**Kick-off: mini claw crane in a fire-engine cabinet**

Cafés, small shops and play centres keep asking our catalogue desk for a coin-operated prize crane that young children can play alone and that fits where a full-size machine won't. We will build a mini claw crane that looks like a toy fire engine, 1,500 a year.

**Targets**
- At most 550 mm wide, 650 mm deep and 1.2 m high. Two people carry it in from a van, so under 30 kg.
- Prizes are what our customers already stock: 42 mm capsule balls and 1:64 toy cars about 75 mm long, none over 100 g. The claw must be able to pick up any prize that lies on the floor, wherever it has rolled. A few prizes must also be on show nearer eye level.
- The claw crosses its field in 2 s or less.
- A child leans on the controls with 300 N.
- No child's arm may reach the prizes through the outlet.
- Indoor use, 5 to 40 °C, standing in a shop window at times.
- Mains 230 V (110 V for export) through a standard IEC cord, 80 W at most. Electrical safety to EN 60335-2-82.
- It takes the trade's usual electronic coin acceptor: face 64 × 136 mm, body 42 × 96 mm and 100 mm deep.
- The shopkeeper empties the cash and refills prizes from the front, with keys and no tools.

**Money and means**
Works cost is to stay under €420, and tooling for the whole project under €60,000. We are a small amusement-machine builder. Our assemblers work at benches with hand tools and simple jigs, and nobody can spend an hour aligning each machine.

---

**What the brief comes down to**

I estimate the claw at 0.3 kg, the trolley at 0.8 kg and the bridge at 0.8 kg. With a 100 g prize, the hoist lifts 0.4 kg (3.9 N), the trolley's wheels carry about 12 N and the bridge's about 20 N. These loads are small. The hard parts are reach in a narrow box, straight rails in a toy-shaped cabinet, and a child's arm.

**1. A moulded fire engine, but not as the machine's frame**

The base and canopy are rotomoulded HDPE with 5 mm walls. An injection mould for a base 468 mm wide would use up most of the tooling money. A welded sheet cabinet would lose the rounded shape and add labour. Openings are routed and holes drilled in jigs. The two-part mould can't free the outlet tunnel, so the prize mouth is a small injection moulding of its own.

Moulded shells vary, though. One per cent over the 310 mm between the rails is 3 mm, enough to push grooved wheels up their flanks. So a welded box of 1.5 mm steel, 360 mm square, stands on the base, and the rails hang from its folded top frame. Slots in that frame place the rail hangers for welding, so nobody aligns rails.

**2. Panes and shelves**

Each side window is 5 mm acrylic, bent round the front corner, which saves a post. The door is 5 mm toughened glass, because it is wiped and touched most. Two shelves at the back show prizes, in front of a smoked mirror.

**3. Bridge and trolley on rods**

The bridge runs front to back on two 8 mm rails, and the trolley runs across it on two 8 mm rods. The claw hangs nearer the front rod, which takes about 8 N. At mid-span of 280 mm it bends 8 × 280³ / (48 × 210,000 × 201) = 0.09 mm.

Toothed belts would position exactly, but the player does the positioning. Driven wheels are cheaper, and they slip harmlessly at a stop. Their 60° V grooves double the grip. Driving one rail only would cock a bridge with a 56 mm wheelbase on a 310 mm span, so one cross shaft turns both sides, and round belts drive the second pair.

| Axis | Travel | Needed | Available |
|---|---|---|---|
| Bridge | 200 mm | 2 kg to 138 mm/s in 0.1 s: 2.8 N | grip 20 × 0.2 / 0.5 = 8 N |
| Trolley | 182 mm | 1.2 kg likewise: 1.7 N | grip with the claw empty, 11 × 0.2 / 0.5 = 4.4 N |
| Hoist | 165 mm | 3.9 N × 10.25 mm = 0.04 N m | 0.15 N m rated |

The wheels roll on 24 mm, so 110 rpm gives 138 mm/s. Slipping takes 8 N × 12 mm = 0.10 N m at the bridge, well under its motor's 0.36 N m stall torque.

**4. Bringing the prizes to the claw**

The open claw is about 46 mm in radius. Even a mechanism of no width must keep its axis 46 mm from a pane. A ball against that pane has its centre 21 mm from it, so it lies 25 mm off the axis. The tips open to 36 mm inside and pass round a 42 mm ball only up to 36 − 21 = 15 mm off. More travel can't solve this.

So a clear 2 mm acrylic liner covers the floor, with banks at 30° that start 12 mm beyond the claw's field at the sides and back, and 10 mm beyond it at the front. The bend has an inner radius of 2 mm, so a ball at a bank's foot lies 12 − (21 − 2) × tan 15° = 6.9 mm outside the field, and 10 mm in a rear corner. The liner lies loose with 3 mm of room on each side. Over 35 °C it outgrows the steel by 0.7 mm.

**5. A hoist that holds without a brake**

A spur gear motor would need a brake, so the spool sits on a worm gear motor. The cord runs over a pulley on a sprung lever. When the claw lands, the cord slackens, the lever rises and a switch stops the motor. The rising claw pushes a brass striker against the top switch.

**6. A claw that pulls hard from the start**

A solenoid in the claw lifts a hub by 12 mm, and three pairs of links turn the fingers inward, from 37 mm radius at the tips to about 7 mm. A flat-ended plunger would pull weakly across 12 mm, so its end is a cone that enters a hollow pole. I estimate 8 N open and 14 N shut, against 3 to 5 N needed; this is still to be tested. Brass washers at both ends of the stroke stop it sticking. The coil is rated for 25% duty and has a thermal cut-out.

**7. An outlet that shuts above the hand**

Prizes drop through a fenced hole, slide down a 35° ramp and land in a bin. The flap swings inward from its top edge. Fully raised, its 107 mm length meets the ramp's nose 100 mm behind the hinge and closes the way up.

**8. Mains kept low and at the back**

The fused inlet feeds an enclosed 24 V, 100 W supply on the bottom board. Only low voltage reaches the controls, coin door and gantry. The steel box, hatch and service panel are earthed. The gantry's 15 cores climb the left rear post and hang in a spring conduit to the bridge. A second conduit goes on to the trolley, and a coiled lead to the claw.

**How it is made**
- Base and canopy: rotomoulded and drilled; the base's openings are routed.
- Box, chute and brackets: laser-cut, folded and welded before painting. Pressed-in nuts save tapping M3 in thin sheet.
- Windows, shelves, fence and liner: laser-cut acrylic, bent hot.
- Emblems, wheel discs and control plate: flat laser-cut acrylic.
- Shafts, rods and claw body: free-cutting steel, sawn, turned or milled, then plated.
- Four gears a machine, 6,000 a year: moulded acetal. They are alike but for the bore, so their moulds can share one base.
- Wheels, spool and pulley: turned acetal.
- Bought: motors, switches, supply, locks, hinges, glass, joystick, button, display and coin acceptor.

**How it goes together**
1. Fit wheel discs, inlet and hatch to the base.
2. Build supply, board, service panel and chute on the bottom board. Insert it from below and fit the prize mouth.
3. Add coin box, coin door and control panel.
4. Bolt on the steel box. Fit mirror, fence, liner, shelves, windows and door.
5. Build trolley, bridge and claw on the bench. Hang them under the top frame with the canopy on it, and lower this roof onto the box.
6. Plug in the harness and test the earth.

For service, the coin box lifts out through the coin door, prizes go in by the front door, and the rear hatch reaches the mains inlet's tabs and the board.

**Check against the brief**
- Size: met, 468 × 573 × 1,002 mm.
- Mass under 30 kg: to be weighed. It is rated at 27 kg, which is my piece-by-piece estimate with prizes.
- 100 g prizes: hoist met; grip on balls and cars to be tested.
- Any prize on the floor: missed along the chute's fence. A ball there lies 25 mm from the axis of a claw that clears the fence. Elsewhere balls lie near enough to the claw's axis, but at the field's edge a finger lands on the bank, about 7 to 14 mm up. Whether it still gets under a ball or car there must be worked out from the tips' path, then tested. The liner's corners fall at only 22°, so whether cars slide out of them is to be tested. Before release the liner must get banks along the fence too, tried with balls and cars. They cost flat floor and add corners. Round the fence's corner two banks would overlap in the flat sheet, so how they meet there, and how wide they are, is still to be worked out.
- Prizes on show: met, two shelves about 120 and 220 mm above the prize floor.
- Crossing in 2 s: met, 200 / 138 = 1.4 s, and 0.05 s more for the start.
- 300 N on the controls: to be tested. Steel of 1.5 mm under 3 mm acrylic spans the ledge's opening, except at the display's 77 × 47 mm window. There the acrylic is alone, 0.5 mm above the display. Its bending must be worked out first, and the display set lower if they touch.
- Arm in the outlet: missed while the flap is partly raised. Fully raised, it closes the way up; raised by 30°, it leaves 54 mm in front of its tip and 57 mm behind it, enough for a small child's arm. So before release a second flap must hang across the ramp and open only downhill. Its thickness and weight are still to be worked out: it must not bend out of a pushing hand's way, yet the lightest ball must push it open. Trials with such balls and a child's-arm probe must show both.
- 5 to 40 °C: liner met; the rest to be tested.
- Sun in a shop window: not shown. The heat behind the panes and the plastics' resistance to light are still to be worked out.
- 80 W: met in normal play. All three motors stalled at their 0.43 A limit would take about 87 W until the time-out, so the controller never runs the hoist together with bridge or trolley. Two motors, coil and lights take 1.8 A × 24 V = 43 W, and the converters at most 14.5 W. At an assumed 88% efficiency that is 66 W. With both travel motors stalled it is 87 W less 0.43 × 24 / 0.88 = 12 W, which leaves 75 W. As that hangs on the assumed efficiency, it is to be measured at the inlet with both travel motors stalled and the coil on.
- EN 60335-2-82: to be tested.
- Coin acceptor: met, a 43 × 97 mm cut-out in a 70 × 190 mm plate, with its 100 mm depth free behind.
- IEC cord, 230 and 110 V: met, a C14 inlet and a supply for 110 to 230 V.
- Keys at the front: met, cam locks on door and coin plate.
- Cost and tooling: not costed; due before release, against €420 and €60,000. Rotomoulding, laser-cut sheet, wheel drive and the worm serve them.

The model doesn't yet include the changes due before release: it still lacks the banks along the fence, the second flap and a lower bin.

I accept one tight spot: the open claw passes the door by 3 mm. The flap clears a ball in the bin by less than 1 mm, which folded sheet can use up, so the bin's floor must be lowered. Over the drop hole nothing slackens the cord, so the controller times the descent out. There is no stop button; time-outs and the mains switch stop the drives.

design.py (build123d, millimetres) builds the pieces and their assembly, and ends with product, the parts list, where each made piece names the folder of its shop programs. Its other words: bodies: what moves as one, the first standing still; joins: how the copies of a body hold; joints: a tree, each at 0 in the pose drawn; stops: copies that meet at the end of a range; loops: pins that close a linkage; couples: gears, screws, belts and cables; followers: pushed along until they touch; springs: their two ends; cables: drawn only; order: each copy with the way it comes from, and how far; show: about six seconds of the product at work; bends: pressed aside as the other moves; carries: the load of its use; yearly: how many are made in a year; spec: the ratings, loads, sizes and flows of such a product; drives: what moves each axis; tools: tool points with their payload. Part 1 of 4:

FILE: design.py
"""Mini claw crane in a fire-engine cabinet: x to the player's right, y away from the player, z up."""
import functools
import math

from build123d import *


SIDES = (-1, 1)
UP = (Align.CENTER, Align.CENTER, Align.MIN)
DOWN = (Align.CENTER, Align.CENTER, Align.MAX)
M2_CLEAR, M3_CLEAR, M4_CLEAR, M5_CLEAR = 2.2, 3.4, 4.5, 5.5
M3_SINK, M4_SINK, WOOD_SINK = 6.9, 9.1, 8.4
LEAD_IN, CLIP_GROOVES = 0.4, {3.2: 0.65, 4: 0.75, 6: 0.75}  # chamfers; width of the DIN 6799 groove of each diameter
TAP_PILOT, BIG_PILOT = 2.3, 3.2  # for tapping screws of 2.9, and of 4 and 4.2
CLINCH_HOLE, STUD_HOLE, EARTH_HOLE, WASHER_T = 4.2, 3, 4, 0.8  # for M3 self-clinching nuts, M3 and M4 studs; an M4 washer
CABLE_CLIP, LEAD_CLIP, CLIP_T = (6, 8, 8, 3.2), (3, 5, 6, M2_CLEAR), 0.8  # P-clips: the cable, how far it lies from the screw, the width and the hole

# ---- Base shell
WALL, GROOVE_WALL = 5, 1.07  # the wall, and how much thicker it gathers behind narrow ribs
SKIRT, DECK, BACK = 12, 402, 196  # underside, top and back face
# Rows: height, half width, front, back, front corner, back corner, blend at that height (negative: hollow)
BODY_ROWS = [(SKIRT, 234, -365.5, 200, 118, 54, 8), (54, 233, -365.5, 200, 117, 53, 24), (84, 220, -352, BACK, 96, 36, -12),
             (272, 212, -345, BACK, 102, 28, 24), (286, 204, -338, 188, 112, 24, -12), (352, 203, -337, 188, 114, 22, 0)]
NECK_ROWS = [(326, 201.5, -232, 187, 14, 22, 0), (348, 201, -214, 186.5, 18, 20, 0), (358, 199.5, -210, 186, 17, 19, 0), (DECK, 198, -207, 186, 17, 18, 8)]
BONNET_ROWS = [(214, 204, -340, -130, 102, 20, 0), (240, 218, -353, -110, 104, 20, 16), (280, 213, -347, -116, 108, 20, 30), (312, 198, -332, -134, 112, 20, 0)]
BONNET_FACE = [(-162, 320), (-198, 240), (-178, 205), (178, 205), (198, 240), (162, 320)]
LEDGE_Y, LEDGE_Z, LEDGE_TILT, LEDGE_EDGE = -278, 333, 8, 8  # middle of the control ledge, its slope and its edge
DISC_X, DISC_T = 224, 3
REAR_WHEEL, FRONT_WHEEL = (38, 138, 160), (-244, 111, 130)  # y, z and diameter of the discs
ARCH_GAP, ARCH_RISE, ARCH_RIM, ARCH_EDGE, DISC_SCREW_IN = 3, 6, 15, 10, 10
REAR_ARCH, FRONT_ARCH = (28, 1.25, 1.25), (80, 0.2, 2.3)  # depth, and flare for each mm of it at the front and at the rear
LADDER_X, LADDER_BAR = 207, 8
LADDER_RAILS, LADDER_FROM, LADDER_TO = (294, 332), -52, 164
LADDER_RUNGS = [-36 + 46 * k for k in range(5)]
MOUTH_X, MOUTH_Z, MOUTH_W, MOUTH_H, MOUTH_R = -83, 150, 150, 98, 12  # prize opening
MOUTH_WALL, MOUTH_LIP, MOUTH_BACK, MOUTH_BAND, MOUTH_DRAFT = 3, 8, -293, 14, 1
MOUTH_SCREWS = [(MOUTH_X + s * 45, MOUTH_Z + MOUTH_H / 2 - 7) for s in SIDES]
MOUTH_PLAY = 2  # round the tunnel and under its lip, for the shell's shrinkage
COIN_X, COIN_Y, COIN_W, COIN_LOW, COIN_HIGH, COIN_RIM = 107, -330, 70, 110, 300, 7  # seat of the coin plate
COIN_FLARE = 0.85
COIN_HOLE_W, COIN_HOLE_LOW, COIN_HOLE_HIGH = 54, 122, 293
ROUT_R = 5  # corners of routed openings
BELLY_HALF, BELLY_FRONT, BELLY_BACK = 180, -300, 165  # opening in the underside
BELLY_SCREWS = [(s * 192, y) for s in SIDES for y in (-230, -40, 140)] + [(0, -318), (0, 177)]
HATCH_W, HATCH_H, HATCH_Z, HATCH_LAP = 220, 140, 172, 8  # service opening
INLET_X, INLET_Z, INLET_W, INLET_H, INLET_SCREW = 146, 140, 27.5, 47, 20  # cut-out for an IEC C14 inlet with fuse and switch
INLET_PLAY = 0.75  # round the inlet's body, under its flange, so that it finds its screw holes in any shell
LEDGE_HOLE = (290, 56)  # under the control plate
DECK_SCREWS = [(-150, -15), (-125, 100), (140, 100), (140, -145), (20, -145)]
HARNESS_AT, HARNESS_D = (-162.5, 165), 19

# ---- Canopy
BOX, BOX_TOP = 180, 829
CANOPY_TOP, CANOPY_TAIL, CANOPY_EDGE, CANOPY_FOOT = 948, 52, 11, 8
CANOPY_CORNERS, CANOPY_LEAN = (14, 36), 3  # front corners at the foot and at the top; how far the front leans back
BROW_HALF, BROW_Y, CREST_Y, ROOF_FOOT, ROOF_EDGE = 144, -182, -181, 926, 10
# Faces of the roof's three blocks: a point, the slope, and the way that it falls, from the front
ROOF = [((0, 0, 980), 0, 0), ((129, 0, 980), 52, 90), ((0, -2, 980), 35, 0), ((0, 162, 980), 86, 180)]
HOOD = [((0, 0, 992), 0, 0), ((107, -42, 992), 46, 75), ((128, 0, 980), 52, 90), ((0, -100, 992), 40, 0), ((0, -42, 992), 18, 180), ((0, 15, 970), 80, 180)]
RIDGE = [((0, CREST_Y, 1001), 5, 180), ((0, CREST_Y, 1004), 28, 90), ((52, CREST_Y, 976), 48, 82), ((0, CREST_Y, 976), 90, 0), ((0, -60, 990), 60, 180)]
ROOF_RUNGS, RUNG_SIZE, RUNG_DOWN, RUNG_RISE = [26 + 28 * k for k in range(5)], (16, 8), 19, 2.5
LAMP_AT, LAMP_SIZE = (108, -138, 956), (16, 56)
EYE_HALF, EYE_LOW, EYE_HIGH, EYE_R, EYE_Y = 139, 852, 931, 43, -150  # the recess of the eye panel
RELIEF = 3  # height of the wing pads and bars
BARS = [(-87, 907, 76), (-65, 863, 120)]  # y, z, length
BAR_H = 10
WING = [(108, 933), (123, 923), (129, 895), (120, 866), (92, 850), (70, 859), (64, 880), (81, 899), (95, 923)]
WING_SCREWS = [(111, 922), (86, 861)]
CREST = [(0, 1003), (-52, 974), (-34, 952), (34, 952), (52, 974)]
CREST_SCREWS = [(s * 37, 972) for s in SIDES]
EYE_SCREWS = [(s * 124, 921) for s in SIDES] + [(s * 96, 865) for s in SIDES]
TRIM_T = 3
CANOPY_HOLE, CANOPY_LAMP = 50, (-8, 0)
CANOPY_SCREWS = [(sx * 100, sy * 160) for sx in SIDES for sy in SIDES]

# ---- Prize box
THIN, SHEET, PLATE, THICK = 1, 1.5, 2, 3  # steel; each is bent at a radius of its thickness
PANE, SHELF_T, MIRROR_T = 5, 3, 3
EDGE_BREAK = 0.3  # brushed on the cut edges that a hand meets, where a sheet is too large for the tumbler
INNER, FLOOR_TOP, CEILING = BOX - SHEET, DECK + SHEET, BOX_TOP - SHEET
GASKET, PAD_D, PAD_T = 0.5, 8, 1  # gaskets and rubber pads keep all metal off the door's glass
WINDOW_OUT = INNER - PAD_T  # the frames leave a window 1 mm for its own thickness, the paint and the bends
WINDOW_IN = WINDOW_OUT - PANE
BAND_LOW, LINTEL_LOW, DOOR_HALF, DOOR_GAP = 801, 788, 155, 3
LINTEL_HOLE, LINTEL_HOLE_D = (-122, 794), 5
DOOR_LOW, DOOR_HIGH = 407, LINTEL_LOW - 2
PAD_X, PAD_Z = -147.5, 777
POST_Y, POST_R = 149, 30
UPRIGHT_X, UPRIGHT_Y, UPRIGHT_EDGE, WINDOW_BACK, PANE_TOP = 150, 148, WINDOW_IN - 0.5, 160, 826
SLOT_X, SLOT_SIZE, SLOT_ZS = 163, (20, 2.5), [454 + 43 * k for k in range(7)]
HARNESS_X, HARNESS_Z, HARNESS_CLIP_Z = -165, 742, 714
HARNESS_CLIP = (HARNESS_X + CABLE_CLIP[1], HARNESS_CLIP_Z)
NOTCH_W, NOTCH_H, EDGING = 16, 24, 0.6  # the harness is laid in from the side, and its plug passes
SHELF_ZS, SHELF_BACK, SHELF_LIP = (521, 625), 175, 18
SHELF_FRONT = 128
BRACKET_L, BRACKET_H, BRACKET_W = 51, 40, 15
BRACKET_Y, SHELF_SCREW_X = SHELF_BACK - BRACKET_L / 2, 141
DROP = (-160, -160, -36, -42)  # hole over the chute: left, front, right, back
TAB_W, WINDOW_TAB_W, TAB_H, TAB_Z = 16, 24, 16, DECK + 11
FENCE_TOP, FENCE_END, FENCE_TABS = 464, -170, (-130, -120)
PANE_SCREW_X, PANE_SCREW_Z = 162, 794
TOP_SCREWS = [(s * 163, 814) for s in SIDES]
LIGHT_HOLE, LIGHT_HOLE_D, EARTH_AT = (15, 0), 10, (-134, 161)
HINGE_H, HINGE_T, HINGE_OUT, HINGE_HOLES = 32, 5, 5, (9, -15, 8)  # holes: fixed leaf, moving leaf, up and down
DOOR_HINGE_X, DOOR_HINGE_ZS = DOOR_HALF - 1, (462, 744)
GLASS_HOLE, GLASS_LOCK_HOLE, SLEEVE_FLANGE = 6, 21, 1.6  # each hole's rim is two thicknesses from the edge and the next hole, as EN 12150 asks
LOCK_HOLE, LOCK_FLATS, LOCK_DEEP, CAM_REACH, DOOR_CAM_REACH = 19, 16, 14, 38, 42  # standard cam lock
DOOR_LOCK, COIN_LOCK_Z, LOCK_PLATE_H = (-123, 601), 280, 29
LOCK_GRIP = PANE + 2 * (GASKET + THIN)
HATCH_HINGE_X, HATCH_HINGE_ZS = HATCH_W / 2 + 1, (HATCH_Z - 42, HATCH_Z + 42)
HATCH_LOCK_X, HATCH_EARTH = -HATCH_W / 2 + 28, (76, 118)

# ---- Controls and coin door
PANEL_T, PANEL_HALF, PANEL_FRONT, PANEL_BACK, PANEL_R = SHEET + TRIM_T, 196, -54, 52, 100  # acrylic over steel; on the ledge, from its middle
PANEL_SCREWS = [(s * 183, 43) for s in SIDES] + [(s * 148, -27) for s in SIDES] + [(0, 43), (0, -45)]
CONTROL_X, CONTROL_HOLE, SCREEN = 107, 24, (76, 46)
FLANGE_T, SCREEN_HOLES, STICK_HOLES = 4, *([(sx * x, sy * y) for sx in SIDES for sy in SIDES] for x, y in ((44, 20), (30, 16)))  # flanges of display and joystick
PANEL_STUDS = SCREEN_HOLES + [(x - CONTROL_X, y) for x, y in STICK_HOLES]
STICK_BALL, STICK_HIGH, STICK_PIVOT, STICK_TILT, BUTTON_D, BUTTON_STROKE = 32, 52, -9, 10, 60, 2.5
ACCEPTOR_Z, ACCEPTOR_FACE, ACCEPTOR_BODY = 184, (64, 136), (42, 96, 100)
ACCEPTOR_SCREWS = [(sx * 22, sz * 58) for sx in SIDES for sz in SIDES]
TONGUE_W, TONGUE_REACH = 26, 13

# ---- Inside the base
BOARD_T, FOOT_H, BOARD_PLAN = 9, 3, (206, -336, 188, 96, 36)
FEET = [(sx * 165, y) for sx in SIDES for y in (-275, 150)]
CHUTE_LEFT, CHUTE_RIGHT, CHUTE_FRONT, CHUTE_BACK, CHUTE_FOOT = -163, -3, -163, -39, 14
CHUTE_TOP = DECK - WALL - 6  # clear of a shell that has shrunk 1% more
CHUTE_SLOPE, CHUTE_KNEE = math.tan(math.radians(35)), 330
CHUTE_EAVES = CHUTE_KNEE - (CHUTE_FRONT - MOUTH_BACK) * CHUTE_SLOPE
CHUTE_SIDE = [(MOUTH_BACK, SKIRT + 4), (CHUTE_BACK + 5, SKIRT + 4), (CHUTE_BACK + 5, CHUTE_TOP), (CHUTE_FRONT - 5, CHUTE_TOP), (CHUTE_FRONT - 5, CHUTE_KNEE + 2), (MOUTH_BACK, CHUTE_EAVES + 5)]
CHUTE_SCREW_YS = (-260, -70)
FLAP_Y, FLAP_Z, FLAP_T, FLAP_LOW, FLAP_ROD, FLAP_CURL, FLAP_OPEN = -286, 207, 2, 100, 5, 2.7, 90
NOSE_Y, NOSE_Z = -186, 220  # the open flap meets the ramp's nose, and shuts the way up to an arm
BIN_RIM, BIN_LOW, BIN_BACK = 98, 56, -170  # the flap swings over the prize
SENSOR_Y, SENSOR_Z = -125, 330  # its beam crosses the line on which a prize falls from the claw at home
SUPPLY_AT, SUPPLY_SIZE, SUPPLY_HOLES = (-100, 50), (129, 97, 30), [(13.5, s * 16.5) for s in SIDES]  # case and fixing holes of an LRS-100
PCB_AT, PCB_SIZE, PCB_T, PCB_LIFT = (96, 10), (160, 120), 1.6, 6
PCB_HOLES = [(x, sy * 55) for x in (-75, 0, 75) for sy in SIDES]
SOCKETS = {"joystick": (-56, -52), "button": (-36, -52), "display": (-18, -52), "sensor": (16, -52), "base light": (34, -52), "coin": (54, -52), "power": (-71, 0),
           "gantry": (-38, 52), "top light": (14, 52), "speaker": (28, 52), "counters": (43, 52), "test": (60, 52)}
SERVICE_AT, SERVICE_W, SERVICE_H, SERVICE_FOOT = (-62, 140), 150, 150, 20  # to one side, so that a hand gets from the hatch to the board
SERVICE_SCREWS, SERVICE_EARTHS = [(s * 55, -12) for s in SIDES], [(55, 40), (-35, 141)]
MAINS_Y, MAINS_CLIP_XS = 156, (100, 0, -100)
SPEAKER_AT, SPEAKER_D, SPEAKER_HOLES = (-35, 105), 50, 21
COUNTERS_AT, COUNTER_SIZE, COUNTER_HOLES, TEST_AT = [(40, 128), (40, 98)], (30, 20), 20, (3, 128)
COIN_BOX_AT, COIN_BOX, FINGER_HOLE = (COIN_X, -224), (COIN_HOLE_W - 6, 130, 105), 22  # it is lifted out through the coin door
DOWEL_D, DOWEL_L = 8, 25  # four keep the coin box under the acceptor
DOWELS = [(COIN_BOX_AT[0] + a * (COIN_BOX[0] + DOWEL_D + 2) / 2, COIN_BOX_AT[1] + b * (COIN_BOX[1] + DOWEL_D + 2) / 2) for s in SIDES for a, b in ((s, 0), (0, s))]

# ---- Gantry
BRIDGE_Y, BRIDGE_ENDS = -20, (-104, 96)  # where the bridge stands, and its travel
TROLLEY_X, TROLLEY_END = -76, 91
ROD_D, RAIL_X, RAIL_Z, ROD_Y, ROD_Z = 8, 155, 766, 29, 732
HANGER_W, HANGER_LOW = 24, 758
HANGER_TAB, SLOT_PLAY = (10, 1.2), 0.2  # a tab in a slot of the top frame places each hanger for its weld
RAIL_FRONT, RAIL_BACK = -WINDOW_IN + THICK, UPRIGHT_Y - 1 - THICK
ROD_TAP, ROD_BORE = 10, 13
WHEEL_D, WHEEL_W, WHEEL_GROOVE, WHEEL_BELT = 26, 15, 5.5, 12
FLANK, GROOVE_R = 30, 3  # a V groove of 60 degrees wedges on the rod, and doubles the grip
BELT_D, BELT_R, AXLE_HALF = 2, 12.3, 28
RIDE, WEDGE = 14, math.sin(math.radians(FLANK))  # from the rod to the axle
ROLL_D = 2 * RIDE - ROD_D * WEDGE
SHAFT_Z, AXLE_Z = RAIL_Z + RIDE, ROD_Z + RIDE
SHAFT_D, JOURNAL_D, SEAT_D, SEAT_BORE, BUSH_D = 8, 5.9, 5.08, 5, 8  # a journal keeps its play once it is plated and its bush pressed in
MODULE, TEETH, GEAR_W, GEAR_HUB, GEAR_RECESS, BACKLASH = 1, 24, 5, 6, 2, 0.15
MESH = MODULE * TEETH
PINION_FIT, BUSH_FIT = 0.09, 0.03  # interference
RETAINER_D, RETAINER_W = 12, 5  # a set collar keeps the trolley's pinion on its shaft
WHEEL_SET = 0.04
END_X, END_HALF, END_LOW, END_HIGH = 140, 42, 722, 803
GEAR_X, WHEEL_X = END_X + PLATE + 1.5, RAIL_X - WHEEL_GROOVE
SHAFT_STEPS = [(SEAT_D, -WHEEL_X - WHEEL_W), (JOURNAL_D, -GEAR_X), (SHAFT_D, -END_X + 1.2), (JOURNAL_D, END_X - 1.2), (SEAT_D, GEAR_X), (0, WHEEL_X + WHEEL_W)]
BRIDGE_MOTOR_Y, BRIDGE_MOTOR_HOLES = MESH - AXLE_HALF, 8.5  # face of a 25 mm gear motor
KEEPER_HALF, KEEPER_TOP, KEEPER_LOW, KEEPER_OUT = 41.5, RAIL_Z - ROD_D / 2 - 1, 744, 166
KEEPER_SCREWS = [(y, 750) for y in (-18, 0, 18)]
SWITCH_SIZE, SWITCH_HOLES, SWITCH_REACH = (20, 10, 6.4), [(s * 4.75, 2.5) for s in SIDES], 13.5  # subminiature microswitch; each lever is pressed 2.5 or more before a hard stop is met
KEEPER_SWITCH = (RAIL_X + 0.5, 30.5)
JUNCTION, JUNCTION_SCREWS = (22, 72, 20), [(4.5, 734), (15, 734)]
CONDUITS = [(13, 8), (-25, 6)]  # where each enters the junction box, and its diameter
FERRULE_WALL, FERRULE_L, FERRULE_PLAY = 1, 5, 0.5  # each conduit ends in a threaded ferrule
BOX_TIE, END_TIE = (-150, 730), (0, 798)  # screws of the tie mounts, in the junction box's front and in the left end
STOP_D, STOP_W, STOP_BORE = 24, 6, 8.1

# ---- Trolley: x and y from its middle, z as it hangs
FACE_Y, TRAY_Y, COVER_Y = -11.5, 20, -40.5
TROLLEY_LOW, TROLLEY_WAIST, TROLLEY_HIGH = 672, 726, 760
EAR_X, CHEEK_X = END_X - TROLLEY_END, 44.5
SIDE_SCREWS, SIDE_HOLE, COVER_SLOT, COVER_PLAY = [(4, 680), (4, 718)], (2, 703.5), 12, 0.25
PILLARS, PILLAR_D, PILLAR_HOLE, PILLAR_SPIGOT, PILLAR_TAP, PILLAR_DRILL = [(s * 11, 752) for s in SIDES], 8, 5, (4.95, 1.2), 9, 11
GEAR_Y, WHEEL_Y = FACE_Y - 1.5, ROD_Y - WHEEL_GROOVE
AXLE_STEPS = [(SEAT_D, -WHEEL_Y - WHEEL_W), (JOURNAL_D, GEAR_Y), (SHAFT_D, FACE_Y + PLATE + 1.2), (JOURNAL_D, TRAY_Y - SHEET - 1.2), (SEAT_D, WHEEL_Y), (0, WHEEL_Y + WHEEL_W)]
WORM_HOLES = [(x, s * 9) for x in (-9, 24) for s in SIDES]  # face of a JGY-370 worm gear motor
SPOOL_AT = (23.5, 689)
TRAVEL_AT = (-SPOOL_AT[0], AXLE_Z - math.sqrt(MESH ** 2 - (AXLE_HALF - SPOOL_AT[0]) ** 2))
MOTOR_SCREWS = [(x0 + s * x, z0 + z) for (x0, z0), s in ((TRAVEL_AT, 1), (SPOOL_AT, -1)) for x, z in WORM_HOLES if x < 0 or z > 0]
REST_AT, REST_D, REST_H = (TRAVEL_AT[0] + WORM_HOLES[2][0], TRAVEL_AT[1] + WORM_HOLES[2][1]), 6, 5  # a sleeve on one motor screw carries the pulley's load
CORD_X, CORD_Y, CORD_D = -6, -21, 1.5
HOIST = 165  # the tips meet the floor's liner after 141, and the slack switch trips by 150; three more turns stay on the spool
SPOOL_D, SPOOL_CORE, SPOOL_W, SPOOL_FLANGE, SPOOL_SCREW = 24, 19, 15, 2, 6.5
SPOOL_BORE, SPOOL_KNOT, CORD_HOLE = 6.05, 11.8, 2
PULLEY_D, PULLEY_R, PULLEY_W, PULLEY_BORE = 17, 7, 5, 4.1
LEVER_W, LEVER_TAIL, LEVER_PIN, LEVER_PLAY, LEVER_SPARE = 8, 9, -15, 2.3, 0.3
LEVER_AT = (29, REST_AT[1] + (REST_D + LEVER_W) / 2)
LEVER_ARM = CORD_X + PULLEY_R - LEVER_AT[0]
LEVER_LIFT = math.degrees(LEVER_PLAY / -LEVER_PIN)
STUD_D, STUD_FIT, STUD_FLANGE, STUD_COLLAR, STUD_RUN = 3.9, 4.06, 7, 2.5, 5.2
SPRING_PIN_Z, STRIKER_SHELF, STRIKER_LOW, STRIKER_D, STRIKER_HEAD, STRIKER_LIFT = 690, 688, 667, 7, (13, 4), 3.3
STRIKER_CLIP, STRIKER_BORE = 2, 3
TOP_SWITCH, SLACK_SWITCH, END_SWITCH = (-18, 706), (16, LEVER_AT[1] + LEVER_W / 2 + SWITCH_REACH + 0.8), (38, 749.5)
TERMINAL_AT, LEAD_CLIP_AT, WIRE_HOLE, WIRE_HOLE_D = (-32, 688), (-29, 676), (-34, 699), 5

# ---- Claw: z from its top
CLAW_TOP = STRIKER_LOW
CAP_BOSS, CAP_LID, CAP_SPIGOT, BOSS_D = -8, -11, -17, 10
HOUSING_D, HOUSING_BORE, HOUSING_LOW, HOUSING_FLOOR = 28, 25, -65, -61
CORE_D, STEM_BORE, CORE_H, GRIP = 12, 10, 26, 12
CONE_TIP, CONE_H, POLE_FLOOR, POLE_DEEP = 6, 14, 6.4, 11  # the plunger's cone runs into a hollow one, and so pulls hard from the start
POLE_WASHER, SEAT_WASHER = (6, 2.7, 0.5), (16, STEM_BORE, 1)  # brass at both ends of the stroke, so that the plunger clings to neither
STEM_BUSH_D, STEM_BUSH_L, STEM_BUSH_FLANGE = 11, 4.4, (15, 0.5)  # it keeps the stem off the housing's iron, which would pull it aside and bind it
SPRING_POCKET = (4.2, 13)
COLLAR_D, COLLAR_H, LUG_T = 35, 14, 3
LINK_TOP, KNEE, HUB_PIVOT = (22.5, -39), (27, -74), (13, -83)  # radius and height of the pivots, open
FINGER_BOW, FINGER_TIP, FINGER_W = (43.5, -94), (37, -119), (4.6, 2.2)
HUB_H, HUB_D, FORK_W, PIVOT_HOLE, LINK_W, PLAY = 8, 14, 7.2, 3.2, 7, 0.1
FINGERS = (-70, 50, 170)

# ---- Floor liner: clear, flat under the claw's field, and banked so that prizes slide back from the panes and from under the shelves
LINER_T, LINER_GAP, LINER_CORNER = 2, 3, 1
BANK_SLOPE, BANK_MARGIN = 30, 12  # the banks begin so far beyond the travel of the claw's axis
BANK_LEFT, BANK_RIGHT = (CORD_X + s * (TROLLEY_END + BANK_MARGIN) for s in SIDES)
BANK_BACK = BRIDGE_ENDS[1] + CORD_Y + BANK_MARGIN
BANK_FRONT = DECK_SCREWS[-1][1] + 10  # it rises over this screw's head
LINER_HALF, LINER_BACK, LINER_TOP = WINDOW_IN - LINER_GAP, INNER - MIRROR_T - LINER_GAP, FLOOR_TOP + LINER_T


# ======================================================================== Sketching aids
def plan(half, front, back, front_r, back_r):
    """An outline seen from above, with its own radius at the front and at the back."""
    with BuildSketch() as s:
        with Locations((0, (front + back) / 2)):
            Rectangle(2 * half, back - front)
        fillet(s.vertices().group_by(Axis.Y)[0], front_r)
        if back_r:
            fillet(s.vertices().group_by(Axis.Y)[-1], back_r)
    return s.sketch


def oblong(width, height, radius, at=(0, 0)):
    with BuildSketch() as s:
        with Locations(at):
            RectangleRounded(width, height, radius) if radius else Rectangle(width, height)
    return s.sketch


def rounded(points, radius):
    """A polygon with round corners."""
    with BuildSketch() as s:
        Polygon(*points, align=None)
        if radius:
            fillet(s.vertices(), radius)
    face = s.sketch.face()
    return face if face.normal_at().Z > 0 else -face


def inset(points, by):
    """The polygon whose sides lie so much further in."""
    turn = math.copysign(1, sum(a[0] * b[1] - b[0] * a[1] for a, b in zip(points, points[1:] + points[:1])))
    out = []
    for before, here, after in zip(points[-1:] + points[:-1], points, points[1:] + points[:1]):
        a, b = ((Vector(q) - Vector(p)).normalized().rotate(Axis.Z, 90 * turn) for p, q in ((before, here), (here, after)))
        corner = Vector(here) + (a + b) * (by / (1 + a.dot(b)))
        out.append((corner.X, corner.Y))
    return out


def side_plane(x):
    """Sketch plane across x: the sketch's x is y, its y is z."""
    return Plane.YZ.offset(x)


def front_plane(y):
    """Sketch plane across y, facing the player: the sketch's x is x, its y is z."""
    return Plane.XZ.offset(-y)


def facing_plane(point, way, across=None):
    return Plane(point, x_dir=across or ((1, 0, 0) if abs(Vector(way).X) < 0.9 else (0, 1, 0)), z_dir=way)


def facing(point, way, across=None):
    """A place whose z points along way."""
    return facing_plane(point, way, across).location


def drilled(plane, spots, d, depth):
    """What drilling holes of one size takes away, from the plane and against its normal."""
    with BuildPart(mode=Mode.PRIVATE) as pins:
        with Locations(*[plane.location * Pos(*spot) for spot in spots]):
            Cylinder(d / 2, depth, align=DOWN)
    return pins.part


def strip(points, t, r=None):
    """The section of a folded sheet: points run along one face, and the metal lies to their left."""
    r = t if r is None else r
    pts = [Vector(p) for p in points]
    ways = [(b - a).normalized() for a, b in zip(pts, pts[1:])]
    normals = [w.rotate(Axis.Z, 90) for w in ways]
    far = [p + (a + b) * (t / (1 + a.dot(b))) for p, a, b in zip(pts, normals[:1] + normals, normals + normals[-1:])]
    with BuildSketch() as s:
        Polygon(*[(p.X, p.Y) for p in pts + far[::-1]], align=None)
        for k in range(1, len(pts) - 1):
            left = ways[k - 1].cross(ways[k]).Z > 0
            for corner, radius in ((pts[k], r + t * left), (far[k], r + t * (not left))):
                fillet(s.vertices().sort_by_distance(corner)[0], radius)
    return s.sketch


def prism(plane, sketch, start, end):
    """The sketch drawn out along the plane's normal, from start to end."""
    with BuildPart(mode=Mode.PRIVATE) as p:
        extrude(plane.offset(start) * sketch, end - start, dir=plane.z_dir)
    return p.part


def block(xs, ys, zs):
    with BuildPart(mode=Mode.PRIVATE) as p:
        with Locations(tuple(sum(v) / 2 for v in (xs, ys, zs))):
            Box(*(abs(v[1] - v[0]) for v in (xs, ys, zs)))
    return p.part


def turned(points):
    """The solid of a half section (radius, z) about z."""
    with BuildPart(mode=Mode.PRIVATE) as p:
        with BuildSketch(Plane.XZ):
            Polygon(*points, align=None)
        revolve(axis=Axis.Z)
    return p.part


def two_ended(lower, upper):
    """A solid of revolution from two profiles, each from its end face to the largest diameter."""
    return turned([(0, lower[0][1]), *lower, *upper[::-1], (0, upper[0][1])])


def double_d(at, d=LOCK_HOLE + 0.2, flats=LOCK_FLATS + 0.2, turn=0):
    """A cam lock's hole."""
    with BuildSketch() as s:
        with Locations(at):
            Circle(d / 2)
            Rectangle(flats, d + 2, turn, mode=Mode.INTERSECT)
    return s.sketch


def flatted(d, flat):
    """A motor's D shaft; the flat faces +x."""
    with BuildSketch() as s:
        Circle(d / 2)
        with Locations((flat - d / 2, 0)):
            Rectangle(d, d, align=(Align.MIN, Align.CENTER), mode=Mode.SUBTRACT)
    return s.sketch


def top_plane(z):
    return Plane.XY.offset(z)


CUT = Mode.SUBTRACT


# ======================================================================== Rotomoulded shells
# Each skin is built twice: w = 0 gives the mould's face, w = WALL the room inside.
LEDGE = Plane((0, LEDGE_Y, LEDGE_Z)).rotated((LEDGE_TILT, 0, 0))


def rows_inside(rows, w):
    """The rows of a loft that lies w inside another."""
    slant, cut_off = math.sqrt(0.5), math.sqrt(2) - 1
    # How far a row reaches to the side, the front, the back, and across its front and back corners
    reach = lambda row: (row[1], -row[2], row[3], (row[1] - row[2]) * slant - row[4] * cut_off, (row[1] + row[3]) * slant - row[5] * cut_off)
    out = []
    for k, row in enumerate(rows):
        spans = [(rows[max(k - 1, 0)], rows[max(k, 1)]), (rows[min(k, len(rows) - 2)], rows[min(k + 1, len(rows) - 1)])]
        leans = [[math.atan2(reach(b)[i] - reach(a)[i], b[0] - a[0]) for a, b in spans] for i in range(5)]
        below, above = leans[1]
        dz = w * (1 if k == 0 else -1) if k in (0, len(rows) - 1) else w * math.sin((below + above) / 2) / math.cos((below - above) / 2)
        side, front, back, *corners = (far - sum(w / math.cos(t) - dz * math.tan(t) for t in lean) / 2 for far, lean in zip(reach(row), leans))
        radii = [((side + end) * slant - corner) / cut_off for end, corner in zip((front, back), corners)]
        out.append((row[0] + dz, side, -front, back, *radii, row[6] and abs(row[6] - w)))
    return out


def tiers(rows, w):
    """A loft through rows of outlines, blended where it changes its slope."""
    rows = rows_inside(rows, w)
    with BuildPart() as p:
        loft([Pos(Z=row[0]) * plan(*row[1:6]) for row in rows], ruled=True)
        for row in rows:
            if row[6]:
                fillet(p.edges().filter_by(lambda e: all(abs(e.position_at(t).Z - row[0]) < 1e-3 for t in (0, 0.5, 1))), row[6])
    return p.part


def shoulder(w, flare):
    """How far an edge moves in when its top and a flank, which flares so much for each mm of depth, both move in by w."""
    return w * (math.hypot(1, flare) - flare)


def pad(plane, length, width, w, depth, flare=1.4, corner=None):
    """A raised bar with gentle flanks; its top lies in the plane."""
    with BuildPart() as p:
        growths = [(down, flare * (down - w) - shoulder(w, flare)) for down in (w, depth + w)]
        loft([plane.offset(-down) * oblong(length + 2 * out, width + 2 * out, (corner or 0.4 * min(length, width)) + out) for down, out in growths], ruled=True)
    return p.part


def dish(plane, outline, w, depth, flare, blend):
    """What a recess takes away; its floor lies in the plane, and outline gives it grown by so much."""
    with BuildPart() as p:
        loft([plane.offset(up - w) * outline(shoulder(w, flare) + flare * up) for up in (0, depth)], ruled=True)
        fillet(p.edges().group_by(Axis(plane.origin, plane.z_dir))[0], blend + w)
    return p.part


def arch(wheel, w, depth, front, rear):
    """A wheel arch: a cone about the seat of its disc, with its own flare at the front and at the rear. Gives the cone, and the hollow in its face."""
    y, z, d = wheel
    seat, top = d / 2 + ARCH_GAP, DISC_X + ARCH_RISE
    with BuildPart() as barrel:
        for down in (w, depth):
            ends = [s * (seat + ARCH_RIM + flare * down - w * math.hypot(1, flare)) for s, flare in zip(SIDES, (front, rear))]
            with BuildSketch(side_plane(top - down)):
                with Locations((y + sum(ends) / 2, z)):
                    Circle((ends[1] - ends[0]) / 2)
        loft(ruled=True)
        fillet(barrel.edges().group_by(Axis.X)[-1], ARCH_EDGE - w)
        split(bisect_by=top_plane(SKIRT + 9))
    with BuildPart() as hollow:
        with BuildSketch(Plane((0, y, z))) as s:
            Polygon(*inset([(DISC_X, w), (top + 10, w), (top + 10, seat + ARCH_RISE + 10), (DISC_X, seat)], -w), align=None)
            fillet(s.vertices().filter_by(lambda v: v.X < top and v.Y > 1), 3 + w)
        revolve(axis=Axis((0, y, z), (1, 0, 0)))
    return barrel.part, hollow.part


def ladder(w):
    with BuildPart() as p:
        for z in LADDER_RAILS:
            add(pad(side_plane(LADDER_X).shift_origin((LADDER_X, (LADDER_FROM + LADDER_TO) / 2, z)), LADDER_TO - LADDER_FROM, LADDER_BAR, w, 7))
        for y in LADDER_RUNGS:
            add(pad(Plane((LADDER_X - 0.5, y, sum(LADDER_RAILS) / 2), x_dir=(0, 0, 1), z_dir=(1, 0, 0)), LADDER_RAILS[1] - LADDER_RAILS[0], LADDER_BAR, w, 5.5))
    return p.part


@functools.cache
def base_skin(w):
    with BuildPart() as body:
        add(tiers(BODY_ROWS, w))
        with BuildSketch(side_plane(0)) as over:
            slope = math.tan(math.radians(LEDGE_TILT))
            level = lambda y: LEDGE_Z + (y - LEDGE_Y) * slope - w * math.hypot(1, slope)
            Polygon((-400, level(-400)), (-190, level(-190)), (250, level(-190)), (250, 420), (-400, 420), align=None)
            fillet(over.vertices().filter_by(lambda v: abs(v.X + 190) < 1), 200)
        extrude(amount=300, both=True, mode=Mode.SUBTRACT)
        fillet(body.edges().filter_by(lambda e: e.bounding_box().min.Z > level(-350) and (abs(e.center().X) > 1 or not -300 < e.center().Y < 150)), LEDGE_EDGE - w)
    with BuildPart() as bonnet:
        add(tiers(BONNET_ROWS, w))
        extrude(front_plane(-260) * rounded(inset(BONNET_FACE, w), 14 - w), 120, mode=Mode.INTERSECT)
    coin_mid, coin_h = (COIN_LOW + COIN_HIGH) / 2, COIN_HIGH - COIN_LOW
    with BuildPart() as p:
        add(body.part)
        add(tiers(NECK_ROWS, w))
        add(bonnet.part)
        arches = [arch(REAR_WHEEL, w, *REAR_ARCH), arch(FRONT_WHEEL, w, *FRONT_ARCH)]
        for shape, mode in [(ladder(w * GROOVE_WALL), Mode.ADD), *[(a[0], Mode.ADD) for a in arches], *[(a[1], Mode.SUBTRACT) for a in arches]]:
            add([shape, shape.mirror(Plane.YZ)], mode=mode)
        # Recess of the coin plate; its right side is no higher than the two-part mould can free
        seat = front_plane(COIN_Y).shift_origin((COIN_X, COIN_Y, coin_mid))
        add(pad(seat.offset(1), COIN_W + 12, coin_h + 8, w, 26, 0.85, 16))
        add(dish(seat, lambda out: oblong(COIN_W + 4 + 2 * out, coin_h + 4 + 2 * out, 8 + out), w, 36, COIN_FLARE, 2), mode=CUT)
        add(dish(seat.offset(COIN_RIM + 0.5), lambda out: oblong(120 + 2 * out, coin_h + 12 + 2 * out, 12 + out, (60, 0)), w, 30, COIN_FLARE, 2), mode=CUT)
    return p.part


def faceted(faces, w):
    """A block on the canopy, cut on both sides by faces: a point of each, its slope, and the way that it falls, in degrees from the front."""
    with BuildPart() as p:
        add(block((-300, 300), (-300, 300), (ROOF_FOOT - 20, 1100)))
        for at, slope, way in faces:
            for s in SIDES[not way % 180:]:
                normal = Vector(0, 0, 1).rotate(Axis.X, slope).rotate(Axis.Z, s * way)
                split(bisect_by=Plane((s * at[0], *at[1:]), z_dir=normal).offset(-w), keep=Keep.BOTTOM)
        fillet(p.edges().filter_by(lambda e: e.center().Z > ROOF_FOOT - 19), ROOF_EDGE - w)
        add([block((-300, 300), (-300, 300), (BOX_TOP, ROOF_FOOT)), block((-300, 300), (-300, -160), (BOX_TOP, EYE_HIGH + 9))], mode=CUT)
    return p.part


@functools.cache
def canopy_skin(w):
    with BuildPart() as p:
        loft([Pos(Z=z) * plan(BOX - w, -BOX + lean + w, BOX - w, r - w, 0) for z, lean, r in zip((BOX_TOP + w, CANOPY_TOP - w), (0, CANOPY_LEAN), CANOPY_CORNERS)], ruled=True)
        fillet(p.edges().filter_by(Axis.X).group_by(Axis.Y)[-1].sort_by(Axis.Z)[-1], CANOPY_TAIL - w)
        fillet(p.edges().filter_by(lambda e: e.center().Z > BOX_TOP + 20 and abs(e.center().X) > BOX - w - 0.1 and e.center().Y > BOX - w - 0.1), CANOPY_EDGE - w)
        fillet(p.edges().group_by(Axis.Z)[0], CANOPY_FOOT - w)
        # Brow over the eyes, stepped roof, and the ridge that carries the crest
        with BuildPart(mode=Mode.PRIVATE) as brow:
            add(prism(Plane.XY, plan(BROW_HALF - w, BROW_Y + w, -135 - w, 16 - w, 16 - w), EYE_HIGH - 5, CANOPY_TOP + 1 - w))
            fillet(brow.edges().group_by(Axis.Z)[-1], CANOPY_FOOT - w)
        add(brow.part)
        for faces in (ROOF, HOOD, RIDGE):
            add(faceted(faces, w))
        with BuildPart(mode=Mode.PRIVATE) as trim:
            add(pad(Plane(LAMP_AT), *LAMP_SIZE, w, 10, 1.1))
            for y, z, length in BARS:
                add(pad(Plane((BOX + RELIEF, y, z), x_dir=(0, 1, 0), z_dir=(1, 0, 0)), length, BAR_H, w, 5))
            growths = [(down, 2 + 1.4 * (down - w) - shoulder(w, 1.4)) for down in (w, w + 5)]
            loft([side_plane(BOX + RELIEF - down) * rounded(inset(WING, -out), 6 + out) for down, out in growths], ruled=True)
            edge, slope, _ = ROOF[1]
            for y in ROOF_RUNGS:
                add(pad(Plane(Pos(edge[0], y, edge[2]) * Rot(Y=slope) * Pos(RUNG_DOWN, 0, RUNG_RISE)), *RUNG_SIZE, w, 4))
        add([trim.part, trim.part.mirror(Plane.YZ)])
        add(dish(front_plane(EYE_Y), eye_outline, w, 48, 1 / 12, 1.5), mode=CUT)
    return p.part


def eye_outline(grown):
    return plan(EYE_HALF + grown, EYE_LOW - grown, EYE_HIGH + grown, EYE_R + grown, 7 + grown)


def mouth_outline(grown):
    return oblong(MOUTH_W + 2 * grown, MOUTH_H + 2 * grown, MOUTH_R + grown, (MOUTH_X, MOUTH_Z))


def disc_screws(wheel):
    y, z, d = wheel
    return [(y + (d / 2 - DISC_SCREW_IN) * math.cos(a), z + (d / 2 - DISC_SCREW_IN) * math.sin(a)) for a in map(math.radians, (90, 210, 330))]


def hinge_screws(x, zs, leaf):
    return [(x + HINGE_HOLES[leaf], z + s * HINGE_HOLES[2]) for z in zs for s in SIDES]


# Routed openings, as outlines on the face that each is cut from
BELLY = oblong(2 * BELLY_HALF, BELLY_BACK - BELLY_FRONT, 30, (0, (BELLY_FRONT + BELLY_BACK) / 2))
DECK_OPENINGS = [oblong(DROP[2] - DROP[0] + 4, DROP[3] - DROP[1] + 4, ROUT_R, ((DROP[0] + DROP[2]) / 2, (DROP[1] + DROP[3]) / 2)), oblong(50, 26, ROUT_R, (-149, 161))]
LEDGE_OPENING = oblong(*LEDGE_HOLE, 12, (0, LEDGE_Y))
FRONT_OPENINGS = [mouth_outline(MOUTH_WALL + MOUTH_PLAY), oblong(COIN_HOLE_W, COIN_HOLE_HIGH - COIN_HOLE_LOW, ROUT_R, (COIN_X, (COIN_HOLE_LOW + COIN_HOLE_HIGH) / 2))]
BACK_OPENINGS = [oblong(HATCH_W, HATCH_H, ROUT_R, (0, HATCH_Z)), oblong(INLET_W + 2 * INLET_PLAY, INLET_H + 2 * INLET_PLAY, 3.5, (INLET_X, INLET_Z))]
# Drilled holes: the face, the places on it and the drill
BASE_HOLES = [(Plane((0, 0, SKIRT), x_dir=(1, 0, 0), z_dir=(0, 0, -1)), [(x, -y) for x, y in BELLY_SCREWS], 3),
              (top_plane(DECK), DECK_SCREWS, 6), (LEDGE, PANEL_SCREWS, TAP_PILOT),
              *[(Plane((s * DISC_X, 0, 0), x_dir=(0, s, 0), z_dir=(s, 0, 0)), [(s * y, z) for wheel in (REAR_WHEEL, FRONT_WHEEL) for y, z in disc_screws(wheel)], TAP_PILOT) for s in SIDES],
              (BACK_FACE := Plane((0, BACK, 0), x_dir=(-1, 0, 0), z_dir=(0, 1, 0)), hinge_screws(HATCH_HINGE_X, HATCH_HINGE_ZS, 0), M4_CLEAR),
              (BACK_FACE, [(-INLET_X + s * INLET_SCREW, INLET_Z) for s in SIDES], TAP_PILOT)]
CANOPY_HOLES = [(CANOPY_UNDERSIDE := Plane((0, 0, BOX_TOP), x_dir=(1, 0, 0), z_dir=(0, 0, -1)), CANOPY_SCREWS, BIG_PILOT), (CANOPY_UNDERSIDE, [(0, 0)], CANOPY_HOLE),
                (front_plane(EYE_Y), EYE_SCREWS, TAP_PILOT), (front_plane(CREST_Y), CREST_SCREWS, TAP_PILOT),
                *[(Plane((s * (BOX + RELIEF), 0, 0), x_dir=(0, s, 0), z_dir=(s, 0, 0)), [(s * y, z) for y, z in WING_SCREWS], TAP_PILOT) for s in SIDES]]
SHELL_DRILL = 12


def make_base_shell():
    with BuildPart() as p:
        add(base_skin(0))
        add(base_skin(WALL), mode=CUT)
        add([prism(top_plane(SKIRT), BELLY, -2, WALL + 2), prism(top_plane(LEDGE_Z), LEDGE_OPENING, -12, 8),
             *[prism(top_plane(DECK), s, -WALL - 2, 2) for s in DECK_OPENINGS], *[prism(front_plane(-318), s, 0, 50) for s in FRONT_OPENINGS],
             *[prism(front_plane(BACK), s, -2, WALL + 2) for s in BACK_OPENINGS]], mode=CUT)
        add([drilled(plane.offset(1), spots, d, SHELL_DRILL + 1) for plane, spots, d in BASE_HOLES], mode=CUT)
    return p.part


def make_canopy():
    with BuildPart() as p:
        add(canopy_skin(0))
        add(canopy_skin(WALL), mode=CUT)
        add([drilled(plane.offset(1), spots, d, SHELL_DRILL + 1) for plane, spots, d in CANOPY_HOLES], mode=CUT)
    return p.part


def mouth_tube(grown, back):
    """The prize opening, tapered toward the back for the mould."""
    taper = math.tan(math.radians(MOUTH_DRAFT))
    with BuildPart() as p:
        loft([front_plane(y) * mouth_outline(grown - (y + 352) * taper) for y in (-370, back)], ruled=True)
    return p.part


def front_wall(out):
    """The base's front wall between plinth and bonnet, moved out."""
    with BuildPart() as p:
        loft([Pos(Z=row[0]) * plan(row[1] + out, row[2] - out, -200, row[4] + out, 0) for row in BODY_ROWS[2:4]], ruled=True)
    return p.part


def mouth_window(grown=0):
    return oblong(MOUTH_W - 5 + 2 * grown, MOUTH_H - MOUTH_BAND - 2.5 + 2 * grown, MOUTH_R - 2 + grown, (MOUTH_X, MOUTH_Z - MOUTH_BAND / 2 + 1.25))


def mouth_rim():
    """A round-edged rim along the sill covers the bin's edge, and the flap hangs shut on it"""
    reach = FLAP_Y + FLAP_CURL - MOUTH_BACK
    lean = reach * math.tan(math.radians(MOUTH_DRAFT))
    with BuildPart() as p:
        for root, end, mode in ((MOUTH_WALL, MOUTH_WALL - lean, Mode.ADD), (0, lean, CUT)):
            loft([front_plane(MOUTH_BACK) * mouth_window(root), front_plane(MOUTH_BACK + reach) * mouth_window(end)], ruled=True, mode=mode)
        fillet(p.edges().group_by(Axis.Y)[-1], 0.8)
        split(bisect_by=Plane((0, MOUTH_BACK, MOUTH_Z - MOUTH_H / 2 + MOUTH_R), z_dir=(0, 1, 3)), keep=Keep.BOTTOM)
    return p.part


def make_prize_mouth():
    # A piece of its own, since a two-part mould cannot free this tunnel from the base
    with BuildPart() as p:
        add(prism(front_plane(-310), mouth_outline(MOUTH_LIP), 0, 60))
        add(front_wall(0.2), mode=CUT)
        add(mouth_tube(MOUTH_WALL, MOUTH_BACK))
        add(front_wall(MOUTH_WALL), mode=Mode.INTERSECT)
        add([mouth_tube(0, MOUTH_BACK - MOUTH_WALL), prism(front_plane(MOUTH_BACK), mouth_window(), -1, 5), drilled(front_plane(MOUTH_BACK - 5), MOUTH_SCREWS, M3_CLEAR, 6)], mode=CUT)
        add(mouth_rim())
    return p.part


# ======================================================================== Trim, cut from acrylic
def flat_piece(outline, t, holes=(), d=M3_CLEAR):
    with BuildPart() as p:
        with BuildSketch():
            add(outline)
            with Locations(*holes):
                Circle(d / 2, mode=CUT)
        extrude(amount=t)
    return p.part


def disc(wheel):
    with BuildSketch() as s:
        Circle(wheel[2] / 2)
    return flat_piece(s.sketch, DISC_T, disc_screws((0, 0, wheel[2])))


def make_rear_disc():
    return disc(REAR_WHEEL)


def make_front_disc():
    return disc(FRONT_WHEEL)


def make_wing():
    return flat_piece(rounded(WING, 11), TRIM_T, WING_SCREWS)


def make_crest():
    return flat_piece(rounded(CREST, 5), TRIM_T, CREST_SCREWS)


def make_eye_panel():
    return flat_piece(eye_outline(-3), TRIM_T, EYE_SCREWS)


def panel_outline():
    with BuildSketch() as s:
        add(plan(PANEL_HALF, PANEL_FRONT, PANEL_BACK, PANEL_R, 4))
        with Locations((-CONTROL_X, 0), (CONTROL_X, 0)):
            Circle(CONTROL_HOLE / 2 + 0.25, mode=CUT)
    return s.sketch


def make_control_plate():
    """It runs unbroken over the display."""
    return flat_piece(panel_outline(), TRIM_T, PANEL_SCREWS)

def make_control_panel():
    """Steel under the control plate; its flush studs carry display and joystick"""
    with BuildSketch() as s:
        add(panel_outline())
        RectangleRounded(SCREEN[0] + 1, SCREEN[1] + 1, 0.5, mode=CUT)
        with Locations(*PANEL_STUDS):
            Circle(STUD_HOLE / 2, mode=CUT)
    return flat_piece(s.sketch, SHEET, PANEL_SCREWS)


# ======================================================================== Prize box
def upturned_tab(place, width, hole):
    """A tab turned up from the floor's edge: its reliefs, and the tab. At place, +x leaves the floor and the tab's outer face is x = 0."""
    relief = block((-2 * SHEET - 1, 20), (-width / 2 - 1.5, width / 2 + 1.5), (DECK - 1, DECK + 3))
    tab = prism(Plane.XZ, strip([(-2 * SHEET - 2, DECK), (0, DECK), (0, DECK + TAB_H)], SHEET), -width / 2, width / 2)
    return relief.moved(place), tab.cut(drilled(side_plane(1), [(hole, TAB_Z)], CLINCH_HOLE, 4)).moved(place)


FLOOR_TABS = [*[(Location((s * DOOR_HALF, -WINDOW_IN, 0), -90), WINDOW_TAB_W, s * (PANE_SCREW_X - DOOR_HALF)) for s in SIDES],
              (Location((FENCE_TABS[0], DROP[3] - SHEET, 0), -90), TAB_W, 0), (Location((DROP[2] - SHEET, FENCE_TABS[1], 0), 180), TAB_W, 0)]


def make_prize_floor(edge_break=EDGE_BREAK):
    with BuildPart() as p:
        with BuildSketch(top_plane(DECK)) as s:
            Rectangle(2 * INNER, 2 * INNER)
            chamfer(s.vertices().group_by(Axis.Y)[-1], 2)
            add(oblong(DROP[2] - DROP[0], DROP[3] - DROP[1], 3, ((DROP[0] + DROP[2]) / 2, (DROP[1] + DROP[3]) / 2)), mode=CUT)
        extrude(amount=SHEET)
        if edge_break:
            chamfer(p.edges().group_by(Axis.Z)[-1], edge_break)
        for sizes in FLOOR_TABS:
            relief, tab = upturned_tab(*sizes)
            add(relief, mode=CUT)
            add(tab)
        add([drilled(top_plane(FLOOR_TOP), spots, d, SHEET) for spots, d in ((DECK_SCREWS, M5_CLEAR), ([HARNESS_AT], HARNESS_D), ([EARTH_AT], EARTH_HOLE))], mode=CUT)
    return p.part


def make_rear_frame(edge_break=EDGE_BREAK):
    with BuildPart() as p:
        reach = POST_Y - POST_R
        add(prism(Plane.XY, strip([(BOX, reach), (BOX, BOX), (-BOX, BOX), (-BOX, reach)], SHEET), DECK, BAND_LOW))
        add(block((-BOX + 5, BOX - 5), (INNER, BOX), (BAND_LOW, PANE_TOP - 1)))
        add(prism(Plane.YZ, oblong(200, BAND_LOW - DECK - 4, POST_R, (POST_Y - 100, (BAND_LOW + DECK) / 2)), -200, 200), mode=CUT)
        if edge_break:
            chamfer(p.edges().filter_by(Plane.YZ).filter_by(lambda e: e.center().Y < POST_Y + 1 and e.length > 1.2 * POST_R and DECK < e.center().Z < BAND_LOW), edge_break)
        add(drilled(front_plane(INNER), TOP_SCREWS, CLINCH_HOLE, SHEET), mode=CUT)
    return p.part


def make_top_frame(edge_break=EDGE_BREAK):
    with BuildPart() as p:
        bend, rear = 2 * SHEET, BOX + SHEET
        add(prism(Plane.XZ, strip([(BOX, BAND_LOW), (BOX, BOX_TOP), (-BOX, BOX_TOP), (-BOX, BAND_LOW)], SHEET), -BOX + bend + 1, BOX - bend - 1))
        add(prism(Plane.YZ, strip([(rear, BAND_LOW + 4), (rear, BOX_TOP), (-BOX, BOX_TOP), (-BOX, BAND_LOW)], SHEET), -BOX + bend + 1, BOX - bend - 1))
        # The band's corners close to a fine seam
        add([block((s * INNER, s * BOX), (-INNER + 0.2, BOX), (BAND_LOW, BOX_TOP - bend - 1)) for s in SIDES])
        add([block((-BOX, BOX), (-BOX, -INNER), (BAND_LOW, BOX_TOP - bend - 1)), block((-DOOR_HALF, DOOR_HALF), (-BOX, -INNER), (LINTEL_LOW, BAND_LOW))])
        if edge_break:
            chamfer(p.edges().filter_by(lambda e: e.center().Z < BOX_TOP - bend - 2 and e.length > bend), edge_break)
        add([drilled(top_plane(BOX_TOP), CANOPY_SCREWS, M4_CLEAR, SHEET), drilled(top_plane(BOX_TOP), [LIGHT_HOLE], LIGHT_HOLE_D, SHEET), drilled(front_plane(BOX), TOP_SCREWS, M3_CLEAR, SHEET)], mode=CUT)
        add(drilled(front_plane(-BOX), [LINTEL_HOLE], LINTEL_HOLE_D, SHEET), mode=CUT)
        with BuildSketch(top_plane(CEILING)):
            with Locations(*[(s * RAIL_X, y) for s in SIDES for y in (RAIL_FRONT - THICK / 2, RAIL_BACK + THICK / 2)]):
                Rectangle(HANGER_TAB[0] + 2 * SLOT_PLAY, THICK + 2 * SLOT_PLAY)
        extrude(amount=SHEET, mode=CUT)
    return p.part


def notch(grown):
    """The harness's way through the left upright, open to its edge."""
    return oblong(2 * (NOTCH_W + grown), NOTCH_H + 2 * grown, 4 + grown, (-UPRIGHT_EDGE, HARNESS_Z))


def upright(side):
    with BuildPart() as p:
        points = [(UPRIGHT_X, INNER), (UPRIGHT_X, UPRIGHT_Y), (UPRIGHT_EDGE, UPRIGHT_Y)]
        add(prism(Plane.XY, strip([(side * x, y) for x, y in points][::side], SHEET), FLOOR_TOP, PANE_TOP - 10))
        with BuildSketch(front_plane(UPRIGHT_Y)):
            with Locations(*[(side * SLOT_X, z) for z in SLOT_ZS]):
                Rectangle(SLOT_SIZE[1], SLOT_SIZE[0])
            if side < 0:
                add(notch(0))
                with Locations(HARNESS_CLIP):
                    Circle(TAP_PILOT / 2)
        extrude(amount=-SHEET, mode=CUT)
    return p.part


def make_left_upright():
    return upright(-1)


def make_right_upright():
    return upright(1)


def make_shelf_bracket():
    with BuildPart() as p:
        add(prism(Plane.XZ, strip([(0, -BRACKET_H), (0, 0), (-BRACKET_W, 0)], SHEET), -BRACKET_L / 2, BRACKET_L / 2))
        add(drilled(Plane.XY, [(SHELF_SCREW_X - UPRIGHT_X, 0)], CLINCH_HOLE, SHEET), mode=CUT)
    return p.part


def make_shelf():
    with BuildPart() as p:
        add(prism(Plane.YZ, strip([(SHELF_FRONT - 3, SHELF_LIP), (SHELF_FRONT - 3, 0), (SHELF_BACK, 0)], SHELF_T), -UPRIGHT_X + 1, UPRIGHT_X - 1))
        add(drilled(top_plane(SHELF_T), [(s * SHELF_SCREW_X, BRACKET_Y) for s in SIDES], M3_CLEAR, SHELF_T), mode=CUT)
    return p.part


def window(side):
    with BuildPart() as p:
        points = [(DOOR_HALF, -WINDOW_OUT), (WINDOW_OUT, -WINDOW_OUT), (WINDOW_OUT, WINDOW_BACK)]
        add(prism(Plane.XY, strip([(side * x, y) for x, y in points][::side], PANE), FLOOR_TOP, PANE_TOP))
        add(drilled(front_plane(-WINDOW_OUT), [(side * PANE_SCREW_X, z) for z in (TAB_Z, PANE_SCREW_Z)], M3_CLEAR, PANE), mode=CUT)
        if side > 0:
            add(drilled(front_plane(-WINDOW_OUT), hinge_screws(DOOR_HINGE_X, DOOR_HINGE_ZS, 0), M4_CLEAR, PANE), mode=CUT)
    return p.part


def make_left_window():
    return window(-1)


def make_right_window():
    return window(1)


def make_fence():
    with BuildPart() as p:
        x, y = DROP[2] + SHELF_T, DROP[3] + SHELF_T
        add(prism(Plane.XY, strip([(x, FENCE_END), (x, y), (FENCE_END, y)], SHELF_T), FLOOR_TOP + SHEET, FENCE_TOP))
        fillet([e for axis, way in ((Axis.X, Axis.Y), (Axis.Y, Axis.X)) for e in p.edges().filter_by(axis).group_by(Axis.Z)[-1].group_by(way)[0]], 8)
        add([drilled(front_plane(DROP[3]), [(FENCE_TABS[0], TAB_Z)], M3_CLEAR, SHELF_T), drilled(side_plane(x), [(FENCE_TABS[1], TAB_Z)], M3_CLEAR, SHELF_T)], mode=CUT)
    return p.part


def bank(start, end, rim):
    """A flap of the liner, bent up to the right of the line from start to end; rim gives its further corners, seen from above."""
    along = Vector(end) - Vector(start)
    flat = Plane((*start, FLOOR_TOP), x_dir=along.cross(Vector(0, 0, 1)), z_dir=(0, 0, 1))
    bend = Axis((*start, LINER_TOP + LINER_T), -along)
    slope = Plane(flat.location * Pos(Z=2 * LINER_T) * Rot(Y=-BANK_SLOPE) * Pos(Z=-2 * LINER_T))
    corners = [slope.to_local_coords(slope.intersect(Axis((*spot, 0), (0, 0, 1)))) for spot in rim]
    with BuildPart() as p:
        with BuildSketch(slope) as s:
            Polygon((0, 0), *[(corner.X, corner.Y) for corner in corners], (0, along.length), align=None)
            fillet(s.vertices().filter_by(lambda v: v.X > LINER_T), LINER_CORNER)
        extrude(amount=LINER_T)
        with BuildSketch(Plane(flat.origin, x_dir=along, z_dir=flat.x_dir)):
            Rectangle(along.length, LINER_T, align=Align.MIN)
        revolve(axis=bend, revolution_arc=BANK_SLOPE)
    return p.part


def make_floor_liner():
    """A drop-in tray, penned by the windows, the mirror and the fence; its banks meet in three mitres, each with a round relief at its foot."""
    fence_x, fence_y = (edge + SHELF_T + LINER_GAP for edge in DROP[2:])
    post_x, post_y = UPRIGHT_X - LINER_GAP, UPRIGHT_Y - LINER_GAP
    seam = LINER_CORNER + 2 * LINER_T * math.sin(math.radians(BANK_SLOPE))
    deep, shallow = post_y - BANK_BACK, LINER_HALF + BANK_FRONT
    with BuildPart() as p:
        with BuildSketch(top_plane(FLOOR_TOP)) as s:
            Polygon((BANK_LEFT, fence_y), (fence_x, fence_y), (fence_x, BANK_FRONT), (BANK_RIGHT, BANK_FRONT), (BANK_RIGHT, BANK_BACK), (BANK_LEFT, BANK_BACK), align=None)
            fillet(s.vertices().sort_by_distance((fence_x, fence_y, FLOOR_TOP))[0], 2 * SHELF_T)
            with Locations((BANK_LEFT, BANK_BACK), (BANK_RIGHT, BANK_BACK), (BANK_RIGHT, BANK_FRONT)):
                Circle(LINER_CORNER, mode=CUT)
        extrude(amount=LINER_T)
        add(bank((BANK_LEFT, BANK_BACK - LINER_CORNER), (BANK_LEFT, fence_y), [(-LINER_HALF, BANK_BACK + LINER_HALF + BANK_LEFT - seam), (-LINER_HALF, fence_y)]))
        add(bank((fence_x, BANK_FRONT), (BANK_RIGHT - LINER_CORNER, BANK_FRONT), [(fence_x, -LINER_HALF), (BANK_RIGHT + shallow - seam, -LINER_HALF)]))
        add(bank((BANK_RIGHT, BANK_FRONT + LINER_CORNER), (BANK_RIGHT, BANK_BACK - LINER_CORNER),
                 [(BANK_RIGHT + shallow + seam, -LINER_HALF), (LINER_HALF, -LINER_HALF), (LINER_HALF, post_y), (BANK_RIGHT + deep + seam, post_y)]))
        add(bank((BANK_RIGHT - LINER_CORNER, BANK_BACK), (BANK_LEFT + LINER_CORNER, BANK_BACK),
                 [(BANK_RIGHT + deep - seam, post_y), (post_x, post_y), (post_x, LINER_BACK), (-post_x, LINER_BACK), (-post_x, post_y), (BANK_LEFT - deep + seam, post_y)]))
    return p.part
